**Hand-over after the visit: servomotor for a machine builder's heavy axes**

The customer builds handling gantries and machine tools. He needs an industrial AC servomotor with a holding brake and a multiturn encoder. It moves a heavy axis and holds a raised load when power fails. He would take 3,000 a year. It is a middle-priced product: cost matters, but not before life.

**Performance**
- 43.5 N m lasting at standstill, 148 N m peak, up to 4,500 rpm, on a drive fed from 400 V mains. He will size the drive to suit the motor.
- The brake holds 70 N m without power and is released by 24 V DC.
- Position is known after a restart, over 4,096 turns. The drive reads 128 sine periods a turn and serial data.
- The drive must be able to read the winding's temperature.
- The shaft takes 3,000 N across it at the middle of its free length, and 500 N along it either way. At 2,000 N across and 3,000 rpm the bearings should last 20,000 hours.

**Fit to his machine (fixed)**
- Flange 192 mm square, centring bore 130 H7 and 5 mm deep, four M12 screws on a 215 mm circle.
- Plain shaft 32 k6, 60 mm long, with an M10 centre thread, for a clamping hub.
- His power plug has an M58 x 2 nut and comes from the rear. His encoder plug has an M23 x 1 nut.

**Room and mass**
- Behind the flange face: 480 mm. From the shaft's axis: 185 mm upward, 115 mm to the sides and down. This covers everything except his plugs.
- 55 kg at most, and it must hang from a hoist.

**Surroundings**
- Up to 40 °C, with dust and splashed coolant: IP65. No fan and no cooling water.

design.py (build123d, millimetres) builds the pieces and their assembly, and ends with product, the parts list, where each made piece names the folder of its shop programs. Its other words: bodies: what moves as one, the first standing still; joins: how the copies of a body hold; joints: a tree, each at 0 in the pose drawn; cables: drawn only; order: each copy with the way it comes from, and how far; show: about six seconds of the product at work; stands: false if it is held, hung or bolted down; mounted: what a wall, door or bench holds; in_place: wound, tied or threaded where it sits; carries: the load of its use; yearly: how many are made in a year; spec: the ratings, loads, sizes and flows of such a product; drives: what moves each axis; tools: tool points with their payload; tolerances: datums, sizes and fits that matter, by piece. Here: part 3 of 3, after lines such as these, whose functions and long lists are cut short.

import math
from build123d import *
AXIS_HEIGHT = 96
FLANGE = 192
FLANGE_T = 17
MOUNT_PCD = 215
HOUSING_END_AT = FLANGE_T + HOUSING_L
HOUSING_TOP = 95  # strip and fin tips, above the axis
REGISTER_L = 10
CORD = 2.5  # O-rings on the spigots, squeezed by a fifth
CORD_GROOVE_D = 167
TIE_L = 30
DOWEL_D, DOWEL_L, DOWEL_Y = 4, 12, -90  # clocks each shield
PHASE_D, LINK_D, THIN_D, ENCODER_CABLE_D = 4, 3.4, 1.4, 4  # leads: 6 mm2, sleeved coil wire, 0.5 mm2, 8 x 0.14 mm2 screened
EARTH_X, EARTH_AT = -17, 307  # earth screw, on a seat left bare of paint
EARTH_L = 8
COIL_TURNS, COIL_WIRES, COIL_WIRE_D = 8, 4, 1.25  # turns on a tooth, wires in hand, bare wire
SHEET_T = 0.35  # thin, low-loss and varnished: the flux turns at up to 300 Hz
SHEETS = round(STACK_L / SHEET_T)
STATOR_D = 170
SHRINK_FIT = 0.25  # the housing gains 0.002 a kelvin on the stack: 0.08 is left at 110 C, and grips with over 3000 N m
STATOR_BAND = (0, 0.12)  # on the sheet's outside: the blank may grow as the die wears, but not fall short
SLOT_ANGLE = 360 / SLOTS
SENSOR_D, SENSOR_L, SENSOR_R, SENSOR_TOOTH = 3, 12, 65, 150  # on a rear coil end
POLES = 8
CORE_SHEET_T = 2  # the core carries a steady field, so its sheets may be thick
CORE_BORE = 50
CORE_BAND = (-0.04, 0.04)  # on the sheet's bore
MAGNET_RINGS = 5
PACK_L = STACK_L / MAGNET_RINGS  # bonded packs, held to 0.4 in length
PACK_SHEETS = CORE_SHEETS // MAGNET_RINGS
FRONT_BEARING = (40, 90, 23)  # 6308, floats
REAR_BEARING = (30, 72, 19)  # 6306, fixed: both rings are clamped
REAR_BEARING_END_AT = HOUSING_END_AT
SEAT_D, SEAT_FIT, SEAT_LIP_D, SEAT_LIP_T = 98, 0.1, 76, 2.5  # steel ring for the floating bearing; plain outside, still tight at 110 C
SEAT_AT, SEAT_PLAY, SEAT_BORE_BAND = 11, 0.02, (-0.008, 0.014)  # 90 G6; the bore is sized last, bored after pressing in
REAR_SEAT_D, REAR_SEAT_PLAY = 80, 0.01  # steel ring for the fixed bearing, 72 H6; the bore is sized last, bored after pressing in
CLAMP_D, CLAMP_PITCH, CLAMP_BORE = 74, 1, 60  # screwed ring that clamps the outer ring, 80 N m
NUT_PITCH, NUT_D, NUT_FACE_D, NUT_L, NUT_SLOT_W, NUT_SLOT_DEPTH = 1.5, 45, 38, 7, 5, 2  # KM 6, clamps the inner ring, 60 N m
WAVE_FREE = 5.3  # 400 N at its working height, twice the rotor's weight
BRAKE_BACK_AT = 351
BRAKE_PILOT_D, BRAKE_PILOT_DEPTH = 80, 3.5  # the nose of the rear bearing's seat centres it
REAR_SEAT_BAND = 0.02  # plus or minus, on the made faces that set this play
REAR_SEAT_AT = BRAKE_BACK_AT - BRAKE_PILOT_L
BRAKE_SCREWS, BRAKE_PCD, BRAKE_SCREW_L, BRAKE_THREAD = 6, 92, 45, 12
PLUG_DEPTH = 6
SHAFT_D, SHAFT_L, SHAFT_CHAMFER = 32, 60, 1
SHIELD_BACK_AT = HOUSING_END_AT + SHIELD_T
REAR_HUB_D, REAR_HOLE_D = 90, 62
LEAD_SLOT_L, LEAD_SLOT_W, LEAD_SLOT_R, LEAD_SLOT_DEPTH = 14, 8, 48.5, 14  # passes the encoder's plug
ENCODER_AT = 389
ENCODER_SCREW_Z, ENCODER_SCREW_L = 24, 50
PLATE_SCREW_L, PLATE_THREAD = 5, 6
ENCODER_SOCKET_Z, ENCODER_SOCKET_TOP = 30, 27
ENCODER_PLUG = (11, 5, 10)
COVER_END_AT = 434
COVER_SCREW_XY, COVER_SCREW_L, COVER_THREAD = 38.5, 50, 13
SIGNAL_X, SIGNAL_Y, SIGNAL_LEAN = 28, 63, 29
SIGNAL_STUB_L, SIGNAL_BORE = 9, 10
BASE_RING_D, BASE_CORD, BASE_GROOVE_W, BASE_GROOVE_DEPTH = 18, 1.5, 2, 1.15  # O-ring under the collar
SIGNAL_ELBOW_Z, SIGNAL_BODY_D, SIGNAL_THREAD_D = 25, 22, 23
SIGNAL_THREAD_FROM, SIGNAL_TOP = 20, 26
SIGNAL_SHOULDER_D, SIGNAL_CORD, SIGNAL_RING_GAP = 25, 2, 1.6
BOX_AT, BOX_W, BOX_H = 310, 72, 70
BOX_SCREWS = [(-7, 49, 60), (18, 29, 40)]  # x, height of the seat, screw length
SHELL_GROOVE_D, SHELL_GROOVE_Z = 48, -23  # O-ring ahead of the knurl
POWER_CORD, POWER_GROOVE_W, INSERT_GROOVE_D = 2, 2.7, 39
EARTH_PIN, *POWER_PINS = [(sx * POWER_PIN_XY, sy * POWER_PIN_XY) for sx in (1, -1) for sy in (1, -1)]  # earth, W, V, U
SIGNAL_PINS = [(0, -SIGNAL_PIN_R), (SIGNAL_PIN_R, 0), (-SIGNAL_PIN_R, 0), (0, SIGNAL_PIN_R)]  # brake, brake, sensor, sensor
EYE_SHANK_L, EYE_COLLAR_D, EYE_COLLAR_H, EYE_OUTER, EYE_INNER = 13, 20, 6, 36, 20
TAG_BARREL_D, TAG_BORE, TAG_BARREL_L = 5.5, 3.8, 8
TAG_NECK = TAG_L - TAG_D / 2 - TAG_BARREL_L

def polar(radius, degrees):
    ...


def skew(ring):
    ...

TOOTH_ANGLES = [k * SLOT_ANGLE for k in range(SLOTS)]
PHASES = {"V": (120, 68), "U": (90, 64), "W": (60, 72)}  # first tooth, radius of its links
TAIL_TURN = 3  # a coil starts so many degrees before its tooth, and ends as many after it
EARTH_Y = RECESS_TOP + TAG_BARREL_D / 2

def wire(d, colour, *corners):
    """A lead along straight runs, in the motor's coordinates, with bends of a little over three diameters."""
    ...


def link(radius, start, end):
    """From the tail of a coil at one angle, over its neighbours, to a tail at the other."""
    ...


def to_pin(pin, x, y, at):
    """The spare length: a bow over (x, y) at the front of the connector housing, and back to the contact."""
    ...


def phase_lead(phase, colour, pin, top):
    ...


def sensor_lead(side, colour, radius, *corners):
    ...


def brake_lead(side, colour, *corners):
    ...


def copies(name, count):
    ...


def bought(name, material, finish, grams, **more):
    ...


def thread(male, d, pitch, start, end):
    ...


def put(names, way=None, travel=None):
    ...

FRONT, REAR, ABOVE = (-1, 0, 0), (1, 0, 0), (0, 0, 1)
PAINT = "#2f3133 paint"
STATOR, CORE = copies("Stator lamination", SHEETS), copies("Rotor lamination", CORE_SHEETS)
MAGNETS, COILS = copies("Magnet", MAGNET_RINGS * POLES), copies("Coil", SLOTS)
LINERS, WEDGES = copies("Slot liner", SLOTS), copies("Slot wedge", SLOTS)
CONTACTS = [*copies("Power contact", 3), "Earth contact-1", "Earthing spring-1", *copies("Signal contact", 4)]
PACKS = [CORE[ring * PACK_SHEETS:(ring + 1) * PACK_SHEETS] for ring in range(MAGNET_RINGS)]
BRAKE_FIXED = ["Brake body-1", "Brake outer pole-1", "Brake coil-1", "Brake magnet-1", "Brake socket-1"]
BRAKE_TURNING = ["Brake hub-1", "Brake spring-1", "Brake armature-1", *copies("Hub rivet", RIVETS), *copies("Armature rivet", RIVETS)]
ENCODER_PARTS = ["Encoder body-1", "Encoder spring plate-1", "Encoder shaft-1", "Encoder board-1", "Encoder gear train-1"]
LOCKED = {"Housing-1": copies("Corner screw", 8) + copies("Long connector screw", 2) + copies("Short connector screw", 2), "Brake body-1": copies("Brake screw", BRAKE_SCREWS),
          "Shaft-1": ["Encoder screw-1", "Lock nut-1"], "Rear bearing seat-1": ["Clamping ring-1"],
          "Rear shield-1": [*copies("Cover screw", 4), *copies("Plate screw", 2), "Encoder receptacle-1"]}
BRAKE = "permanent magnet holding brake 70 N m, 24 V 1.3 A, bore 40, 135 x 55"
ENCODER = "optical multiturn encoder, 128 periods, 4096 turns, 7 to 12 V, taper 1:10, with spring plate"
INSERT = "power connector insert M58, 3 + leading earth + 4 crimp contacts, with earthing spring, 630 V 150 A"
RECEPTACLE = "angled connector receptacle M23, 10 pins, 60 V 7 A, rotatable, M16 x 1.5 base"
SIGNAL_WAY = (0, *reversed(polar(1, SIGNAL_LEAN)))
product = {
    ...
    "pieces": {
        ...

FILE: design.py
        "Coil": bought(f"enamelled copper winding wire {COIL_WIRE_D}, class 180: {COIL_WIRES} wires of {COIL_TURNS} turns", "copper", "copper", 170),
        "Temperature sensor": bought("silicon temperature sensor KTY84-130 in a sleeve, 2 mA", "polyimide", "#b5651d plastic", 0.2),
        "Magnet": bought("NdFeB magnet segment N40UH, 39 x 37 x 6, nickel-plated", "NdFeB", "nickel", 54),
        "Rotor wrap": bought("glass fibre banding tape with epoxy resin, class 155", "glass fibre", "#c9a24b plastic", 68),
        "Balancing putty": bought("epoxy balancing putty", "epoxy resin", "blue plastic", 1.3),
        "Front bearing inner ring": bought("ball bearing 6308-2RS C3, 40 x 90 x 23", "bearing steel 100Cr6", "bright steel", 180),
        "Front bearing outer ring": bought("ball bearing 6308-2RS C3, 40 x 90 x 23", "bearing steel 100Cr6", "bright steel", 450),
        "Rear bearing inner ring": bought("ball bearing 6306-2RS C3, 30 x 72 x 19", "bearing steel 100Cr6", "bright steel", 95),
        "Rear bearing outer ring": bought("ball bearing 6306-2RS C3, 30 x 72 x 19", "bearing steel 100Cr6", "bright steel", 255),
        "Wave washer": bought(f"wave spring washer for bearing 6308, 89.4 x 76 x 0.9, free height {WAVE_FREE}, 400 N", "spring steel", "bright steel", 12.3),
        "Shaft seal": bought("rotary shaft seal 35 x 52 x 7, type AS, fkm", "rubber FKM", "brown rubber", 18),
        "Shield O-ring": {"bought": f"ORING {CORD_GROOVE_D}x{CORD}", "material": "rubber FKM"},
        "Shell O-ring": {"bought": f"ORING {SHELL_GROOVE_D}x{POWER_CORD}", "material": "rubber FKM"},
        "Insert O-ring": {"bought": f"ORING {INSERT_GROOVE_D}x{POWER_CORD}", "material": "rubber FKM"},
        "Base O-ring": {"bought": f"ORING {BASE_RING_D}x{BASE_CORD}", "material": "rubber FKM"},
        "Receptacle O-ring": {"bought": f"ORING {SIGNAL_BODY_D}x{SIGNAL_CORD}", "material": "rubber FKM"},

        "Lock nut": bought("slotted lock nut KM 6, DIN 981, M30 x 1.5", "steel C45", "bright steel", 43, threads=[thread(False, REAR_BEARING[0], NUT_PITCH, (0, 0, 0), (0, 0, NUT_L))]),
        "Insert circlip": bought("bore circlip DIN 472 42 x 1.75, groove 44.5 x 1.85", "spring steel", "blackened spring steel", 5.4, flexible=True),
        "Hub circlip": bought("shaft circlip DIN 471 40 x 1.75, groove 37.5 x 1.85", "spring steel", "blackened spring steel", 6, flexible=True),
        "Shim": bought("shim ring 40 x 50 x 1, steel, DIN 988", "steel strip, cold rolled", "bright steel", 5.5),
        "Key": bought("parallel key DIN6885 A 12 x 8 x 28, steel C45", "steel C45", "bright steel", 19),
        "Core key": bought("key steel DIN 6880, 4 x 4 x 180, round ends, steel C45", "steel C45", "bright steel", 22),
        "Brake body": bought(BRAKE, "mild steel S235", "zinc steel", 1510, threads=[
            thread(False, 6, 1, (*polar(BRAKE_PCD / 2, k * 360 / BRAKE_SCREWS), 0), (*polar(BRAKE_PCD / 2, k * 360 / BRAKE_SCREWS), -BRAKE_THREAD)) for k in range(BRAKE_SCREWS)]),
        "Brake outer pole": bought(BRAKE, "mild steel S235", "zinc steel", 760),
        "Brake coil": bought(BRAKE, "copper", "copper", 470),
        "Brake magnet": bought(BRAKE, "NdFeB", "nickel", 85),
        "Brake socket": bought(BRAKE, "PA6-GF30", "white plastic", 1),
        "Brake hub": bought(BRAKE, "steel C45", "zinc steel", 730),
        "Brake spring": bought(BRAKE, "spring steel", "blackened spring steel", 20),
        "Brake armature": bought(BRAKE, "mild steel S235", "nitrided grey steel", 630),
        "Hub rivet": bought(BRAKE, "steel C10C", "bright steel", 3),
        "Armature rivet": bought(BRAKE, "steel C10C", "bright steel", 2.4),
        "Brake plug": bought("keyed plug, 2 crimp contacts, 60 V 5 A", "PA6-GF30", "white plastic", 1),
        "Encoder body": bought(ENCODER, "aluminium", "aluminium", 55),
        "Encoder spring plate": bought(ENCODER, "stainless spring steel 301", "bright steel", 6, flexible=True),
        "Encoder shaft": bought(ENCODER, "stainless steel 303", "bright steel", 18),
        "Encoder board": bought(ENCODER, "FR4", "green plastic", 4),
        "Encoder gear train": bought(ENCODER, "acetal (POM)", "white plastic", 10),
        "Encoder plug": bought("keyed plug, 8 crimp contacts, 30 V 1 A", "PA6-GF30", "white plastic", 1),
        "Power insert": bought(INSERT, "PA6-GF30 V0", "black plastic", 33),
        "Power contact": bought(INSERT, "brass", "silver", 17),
        "Earth contact": bought(INSERT, "brass", "silver", 18),
        "Earthing spring": bought(INSERT, "phosphor bronze", "silver", 0.9, flexible=True),
        "Signal contact": bought(INSERT, "brass", "gold", 1),
        "Encoder receptacle": bought(RECEPTACLE, "zinc", "chrome", 75, threads=[
            thread(True, 16, 1.5, (0, 0, 0), (0, 0, -SIGNAL_STUB_L)), thread(True, SIGNAL_THREAD_D, 1, (0, SIGNAL_THREAD_FROM, SIGNAL_ELBOW_Z), (0, SIGNAL_TOP, SIGNAL_ELBOW_Z))]),
        "Dust cap": bought("screw-on dust cap M23 x 1", "LDPE", "#e4e0cc plastic", 2, threads=[thread(False, SIGNAL_THREAD_D, 1, (0, 0, 0), (0, 0, SIGNAL_TOP - SIGNAL_THREAD_FROM))]),
        "Lifting eye": bought("eye bolt DIN580 M8, 140 kg, steel C15E", "forged steel C15E", PAINT, 47, threads=[thread(True, 8, 1.25, (0, 0, -EYE_SHANK_L), (0, 0, 0))]),
        "Earth terminal": bought("bare ring terminal 6 mm2, M5", "copper, tinned", "tin", 2.2),
        "Earth washer": bought("toothed lock washer DIN 6798 A 5.3", "spring steel", "zinc steel", 0.3),
        "Connector washer": bought("ribbed lock washer for cap screws M4, 4.3 x 7 x 0.5", "spring steel", PAINT, 0.1),
        "Dowel": {"bought": f"ISO2338 {DOWEL_D}x{DOWEL_L}"},
        "Corner screw": {"bought": f"ISO4762 M8x{TIE_L}", "finish": PAINT},
        "Cover screw": {"bought": f"ISO4762 M5x{COVER_SCREW_L}", "finish": PAINT},
        "Long connector screw": {"bought": f"ISO4762 M4x{BOX_SCREWS[0][2]}", "finish": PAINT},
        "Short connector screw": {"bought": f"ISO4762 M4x{BOX_SCREWS[1][2]}", "finish": PAINT},
        "Brake screw": {"bought": f"ISO4762 M6x{BRAKE_SCREW_L}"},
        "Encoder screw": {"bought": f"ISO4762 M5x{ENCODER_SCREW_L}"},
        "Plate screw": {"bought": f"ISO4762 M3x{PLATE_SCREW_L}"},
        "Earth screw": {"bought": f"ISO4762 M5x{EARTH_L}"},
    },
    "bodies": {
        "frame": ["Housing-1"],
        "rotor": ["Shaft-1", "Core key-1", *CORE, *MAGNETS, "Rotor wrap-1", *copies("Balancing ring", 2), *copies("Balancing putty", 2), "Front bearing inner ring-1", "Rear bearing inner ring-1",
                  "Lock nut-1", "Key-1", *BRAKE_TURNING, *copies("Shim", 2), "Hub circlip-1", "Encoder shaft-1", "Encoder screw-1"],
    },
    "joins": [
        *[[a, b, "weld"] for a, b in zip(STATOR, STATOR[1:])],  # laser seams in the six notches
        *[[sheet, "Housing-1", "press"] for sheet in STATOR],  # the welded stack is shrunk in at 200 C, with 0.35 of play or more
        *[[liner, STATOR[SHEETS // 2], "glue"] for liner in LINERS],  # the impregnating resin bonds liners, wedges, insulators and coils to all that they touch
        *[[wedge, coil, "glue"] for wedge, coil in zip(WEDGES, COILS)],
        ["End insulator-1", STATOR[0], "glue"], ["End insulator-2", STATOR[-1], "glue"],
        *[[coil, insulator, "tie"] for coil in COILS for insulator in copies("End insulator", 2)],
        ["Temperature sensor-1", COILS[TOOTH_ANGLES.index(SENSOR_TOOTH)], "glue"],
        *[[piece, "Shaft-1", "press"] for piece in (*CORE, *copies("Balancing ring", 2), "Front bearing inner ring-1", "Rear bearing inner ring-1", "Core key-1", "Key-1", "Brake hub-1")],
        *[[a, b, "glue"] for pack in PACKS for a, b in zip(pack, pack[1:])],  # bonding varnish, cured on a keyed mandrel
        *[[magnet, PACKS[k // POLES][PACK_SHEETS // 2], "glue"] for k, magnet in enumerate(MAGNETS)],  # each is glued to every sheet under it
        *[["Rotor wrap-1", magnet, "glue"] for magnet in MAGNETS],
        *[[f"Balancing putty-{k}", f"Balancing ring-{k}", "glue"] for k in (1, 2)],
        ["Bearing seat-1", "Flange shield-1", "press"], ["Rear bearing seat-1", "Rear shield-1", "press"], ["Lead bush-1", "Housing-1", "press"], ["Shaft seal-1", "Flange shield-1", "press"],
        *[[dowel, "Housing-1", "press"] for dowel in copies("Dowel", 2)],
        ["Receptacle shell-1", "Connector housing-1", "press"],
        ["Insert circlip-1", "Receptacle shell-1", "snap"], ["Hub circlip-1", "Shaft-1", "snap"],
        *[[piece, "Brake outer pole-1", "glue"] for piece in BRAKE_FIXED[2:]], ["Brake magnet-1", "Brake body-1", "glue"], ["Brake coil-1", "Brake body-1", "glue"],  # potted
        *[[screw, base, "glue"] for base, screws in LOCKED.items() for screw in screws],  # thread locker
        ["Brake plug-1", "Brake socket-1", "press"], ["Encoder plug-1", "Encoder body-1", "press"],  # pushed in and held by small latches
    ],
    "joints": [{"name": "shaft", "type": "hinge", "on": "frame", "moves": "rotor", "at": [0, 0, AXIS_HEIGHT], "axis": [1, 0, 0]}],
    "drives": [{"joint": "shaft", "by": ["Stator lamination-1", "Magnet-1"], "rated": 43.5, "peak": 148, "speed": 4500 * 6, "brake": True}],
    # Supply, all from the drive in its cabinet, through the two receptacles:
    # - U, V, W: 3 x 400 to 480 V mains, a link of 565 to 750 V; 37 A, 133 A peak: three power contacts of 150 A, 6 mm2 leads of class 180, four coils each, star point
    # - earth: the leading contact, 6 mm2 lead, ring terminal on the housing; that contact's spring bonds the shell and the connector housing
    # - brake: the drive's brake output, 24 V 1.3 A: two signal contacts, 0.5 mm2 leads, keyed plug; it closes when they are dead
    # - temperature sensor: the drive's sensor input, 2 mA: two signal contacts, 0.5 mm2 leads
    # - encoder: the drive's encoder input, 7 to 12 V 60 mA, sine, cosine and serial data: M23 receptacle, screened cable, keyed plug
    # Fuses, current limit, the trip at 150 C and the stop circuit (safe torque off) are the drive's; a stop also drops the brake output.
    # The leads have FEP insulation, 600 V and 200 C, and are laced to the coil ends before impregnation; the lacing is left out
    "cables": [
        phase_lead("U", "black plastic", POWER_PINS[2], 138), phase_lead("V", "brown plastic", POWER_PINS[1], 155), phase_lead("W", "grey plastic", POWER_PINS[0], 140),
        *[link(radius, tooth + k * 90 + TAIL_TURN, tooth + (k + 1) * 90 - TAIL_TURN) for tooth, radius in PHASES.values() for k in range(3)],
        *[link(PHASES["W"][1], tooth + TAIL_TURN, tooth + SLOT_ANGLE + TAIL_TURN) for tooth in (-SLOT_ANGLE, 0)],  # star point: the ends of the three last coils
        wire(PHASE_D, "#7fb239 plastic", (EARTH_X + TAG_NECK + TAG_BARREL_L, EARTH_Y, EARTH_AT), (20, EARTH_Y, EARTH_AT), *to_pin(EARTH_PIN, 18, 158, 284)),
        brake_lead(-1, "red plastic", (-2, 108, 302), *to_pin(SIGNAL_PINS[0], 0, 121, 302)),
        brake_lead(1, "blue plastic", (10, 108, 302), (14, 118, 302), *to_pin(SIGNAL_PINS[1], 17, 136, 312)),
        sensor_lead(1, "white plastic", 80, *to_pin(SIGNAL_PINS[3], -16, 157, 283)),
        sensor_lead(-1, "yellow plastic", 77, *to_pin(SIGNAL_PINS[2], -20, 142, 296)),
        wire(ENCODER_CABLE_D, "grey plastic", (0, ENCODER_SOCKET_TOP - PLUG_DEPTH + ENCODER_PLUG[2], ENCODER_AT + ENCODER_SOCKET_Z), (0, LEAD_SLOT_R, ENCODER_AT + ENCODER_SOCKET_Z),
             (0, LEAD_SLOT_R, 360), (SIGNAL_X, SIGNAL_Y, 360), (SIGNAL_X, SIGNAL_Y, SHIELD_BACK_AT)),
    ],
    "order": [
        {"group": "stator", "steps": [
            put(STATOR[0]), *[put(sheet, REAR, 2) for sheet in STATOR[1:]],
            put(LINERS, REAR, 210), put("End insulator-1", FRONT, 20), put("End insulator-2", REAR, 20),
            {"put": COILS, "in_place": "wound"}, put(WEDGES, REAR, 230), put("Temperature sensor-1", REAR, 15)]},
        {"group": "rear shield", "steps": [
            put("Rear shield-1"), put("Rear bearing seat-1", FRONT, 30), put(["Rear bearing outer ring-1", "Rear bearing inner ring-1"], FRONT, 30), put("Clamping ring-1", FRONT, 10),
            put("Shield O-ring-2", FRONT, 25), put("Base O-ring-1", REAR, 15), put("Encoder receptacle-1", REAR, 15), put("Receptacle O-ring-1", SIGNAL_WAY, 15)]},
        *[{"group": f"pack {k + 1}", "steps": [put(pack[0]), *[put(sheet, REAR, 3) for sheet in pack[1:]]]} for k, pack in enumerate(PACKS)],
        {"group": "rotor", "steps": [
            put("Shaft-1"), put("Balancing ring-1", REAR, 345), put("Core key-1", ABOVE, 10),
            *[put(f"@pack {k + 1}", REAR, 335 - k * PACK_L) for k in range(MAGNET_RINGS)], put("Balancing ring-2", REAR, 135),
            *[put(magnet, (0, *polar(1, skew(k // POLES) + k % POLES * 360 / POLES)), 15) for k, magnet in enumerate(MAGNETS)],
            {"put": ["Rotor wrap-1"], "in_place": "wound"}, put("Balancing putty-1", FRONT, 10), put("Balancing putty-2", REAR, 10),
            put(["Front bearing inner ring-1", "Front bearing outer ring-1"], FRONT, 105), put("Shim-1", REAR, 95), put("Key-1", ABOVE, 15),
            put(BRAKE_FIXED + BRAKE_TURNING, REAR, 95), put("Shim-2", REAR, 60), put("Hub circlip-1", REAR, 60),
            put("@rear shield", REAR, 40), put(copies("Brake screw", BRAKE_SCREWS), REAR, 50), put("Lock nut-1", REAR, 15)]},
        {"group": "flange", "steps": [put("Flange shield-1"), put("Bearing seat-1", REAR, 35), put("Wave washer-1", REAR, 35), put("Shield O-ring-1", REAR, 25)]},
        {"group": "shell", "steps": [put("Receptacle shell-1"), put("Shell O-ring-1", FRONT, 10)]},
        {"group": "insert", "steps": [put(["Power insert-1", *CONTACTS]), put("Insert O-ring-1", FRONT, 20)]},
        # the press's mandrel holds the shell by its keyway, upright
        {"group": "connector", "steps": [put("Connector housing-1"), put("@shell", REAR, 30), put("@insert", REAR, 55), put("Insert circlip-1", REAR, 30)]},
        # the stator goes in with its leads under their window, to a few degrees; the encoder is aligned to it later
        put("Housing-1"), put("@stator", FRONT, 265), put("Lead bush-1", ABOVE, 20), put("Dowel-1", FRONT, 15), put("Dowel-2", REAR, 15),
        put("@flange", FRONT, 30), put(copies("Corner screw", 4), FRONT, 45),
        # the magnets pull sideways with up to 2 kN: the rotor rides in between two centres, the front one through the flange, until both shields carry it
        put("@rotor", REAR, 440), put(copies("Corner screw", 8)[4:], REAR, 35), put("Shaft seal-1", FRONT, 70),  # the seal goes on over a fitting sleeve
        put("Cover gasket-1", REAR, 45), put(ENCODER_PARTS, REAR, 25), put("Encoder screw-1", REAR, 65), put(copies("Plate screw", 2), REAR, 45), put("Encoder plug-1", ABOVE, 15),
        put("Encoder cover-1", REAR, 45), put(copies("Cover screw", 4), REAR, 60), put("Dust cap-1", SIGNAL_WAY, 15),
        put("Brake plug-1", ABOVE, 30), put("Earth terminal-1", ABOVE, 10), put("Earth washer-1", ABOVE, 10), put("Earth screw-1", ABOVE, 15),
        # the connector is wired tipped up on its front edge: through its open base, in sight, each contact is unlatched, crimped to its lead and latched in again, and the leads are tied
        put("Connector gasket-1", ABOVE, 15), put("@connector", ABOVE, 20), put(copies("Connector washer", 4), ABOVE, 45),
        put(copies("Long connector screw", 2) + copies("Short connector screw", 2), ABOVE, 85),
        put(copies("Lifting eye", 2), ABOVE, 50),
    ],
    "show": [{"move": {"shaft": 90}, "seconds": 1}, {"move": {"shaft": 1170}, "seconds": 3, "steady": True}, {"move": {"shaft": 0}, "seconds": 2}],
    "tools": [{"on": "Shaft-1", "at": [-SHAFT_L / 2, 0, AXIS_HEIGHT], "payload_kg": 300}],
    "carries": [{"on": ["Shaft-1"], "newtons": 3000}],  # estimated; at 2000 N the front bearing lasts about 30,000 hours at 3000 rpm
    "tolerances": {  # the shrink and press fits keep their grip when hot
        "Stator lamination": {"features": [{"at": [*polar((STATOR_D + SHRINK_FIT) / 2, SLOT_ANGLE / 2), SHEET_T / 2], "size": list(STATOR_BAND)}]},
        "Rotor lamination": {"features": [{"at": [-CORE_BORE / 2, 0, CORE_SHEET_T / 2], "size": list(CORE_BAND)}]},
        "Flange shield": {"features": [{"at": [SEAT_D / 2, 0, FLANGE_T], "size": "JS6"}]},
        "Bearing seat": {"features": [
            {"at": [(SEAT_D + SEAT_FIT) / 2, 0, FRONT_BEARING[2]], "size": "js6"},
            {"at": [(FRONT_BEARING[1] + SEAT_PLAY) / 2, 0, FRONT_BEARING[2]], "size": list(SEAT_BORE_BAND)}]},
        "Rear shield": {"features": [
            {"at": [REAR_SEAT_D / 2, 0, -REGISTER_L], "size": "JS6"},
            {"at": [0, (REAR_SEAT_D + REAR_HUB_D) / 4, BRAKE_BACK_AT - HOUSING_END_AT], "place": REAR_SEAT_BAND},
            {"at": [0, (REAR_SEAT_D + REAR_HOLE_D) / 4, SEAT_LIP_T], "place": REAR_SEAT_BAND}]},
        "Rear bearing seat": {"features": [
            {"at": [(REAR_SEAT_D + SEAT_FIT) / 2, 0, REAR_BEARING[2]], "size": "js6"},
            {"at": [(REAR_BEARING[1] + REAR_SEAT_PLAY) / 2, 0, REAR_BEARING[2]], "size": "JS6"},
            {"at": [0, (BRAKE_PILOT_D + CLAMP_D) / 4, 0], "place": REAR_SEAT_BAND},
            {"at": [0, (REAR_SEAT_D + REAR_HOLE_D) / 4, REAR_BEARING_END_AT + SEAT_LIP_T - REAR_SEAT_AT], "place": REAR_SEAT_BAND}]},
    },
    "stands": False,
    "mounted": ["Flange shield-1"],
    "spec": {
        "size": [SHAFT_L + COVER_END_AT, FLANGE, AXIS_HEIGHT + HOUSING_TOP + BOX_H], "grams": 49000, "volts": 400, "ip": 65,
        "mates": [["Flange shield-1", f"PCD {MOUNT_PCD}"], ["Receptacle shell-1", "M58x2"], ["Shaft-1", "M10"]],
        "loads": [{"joint": "shaft", "newton_metres": 148}],
    },
}
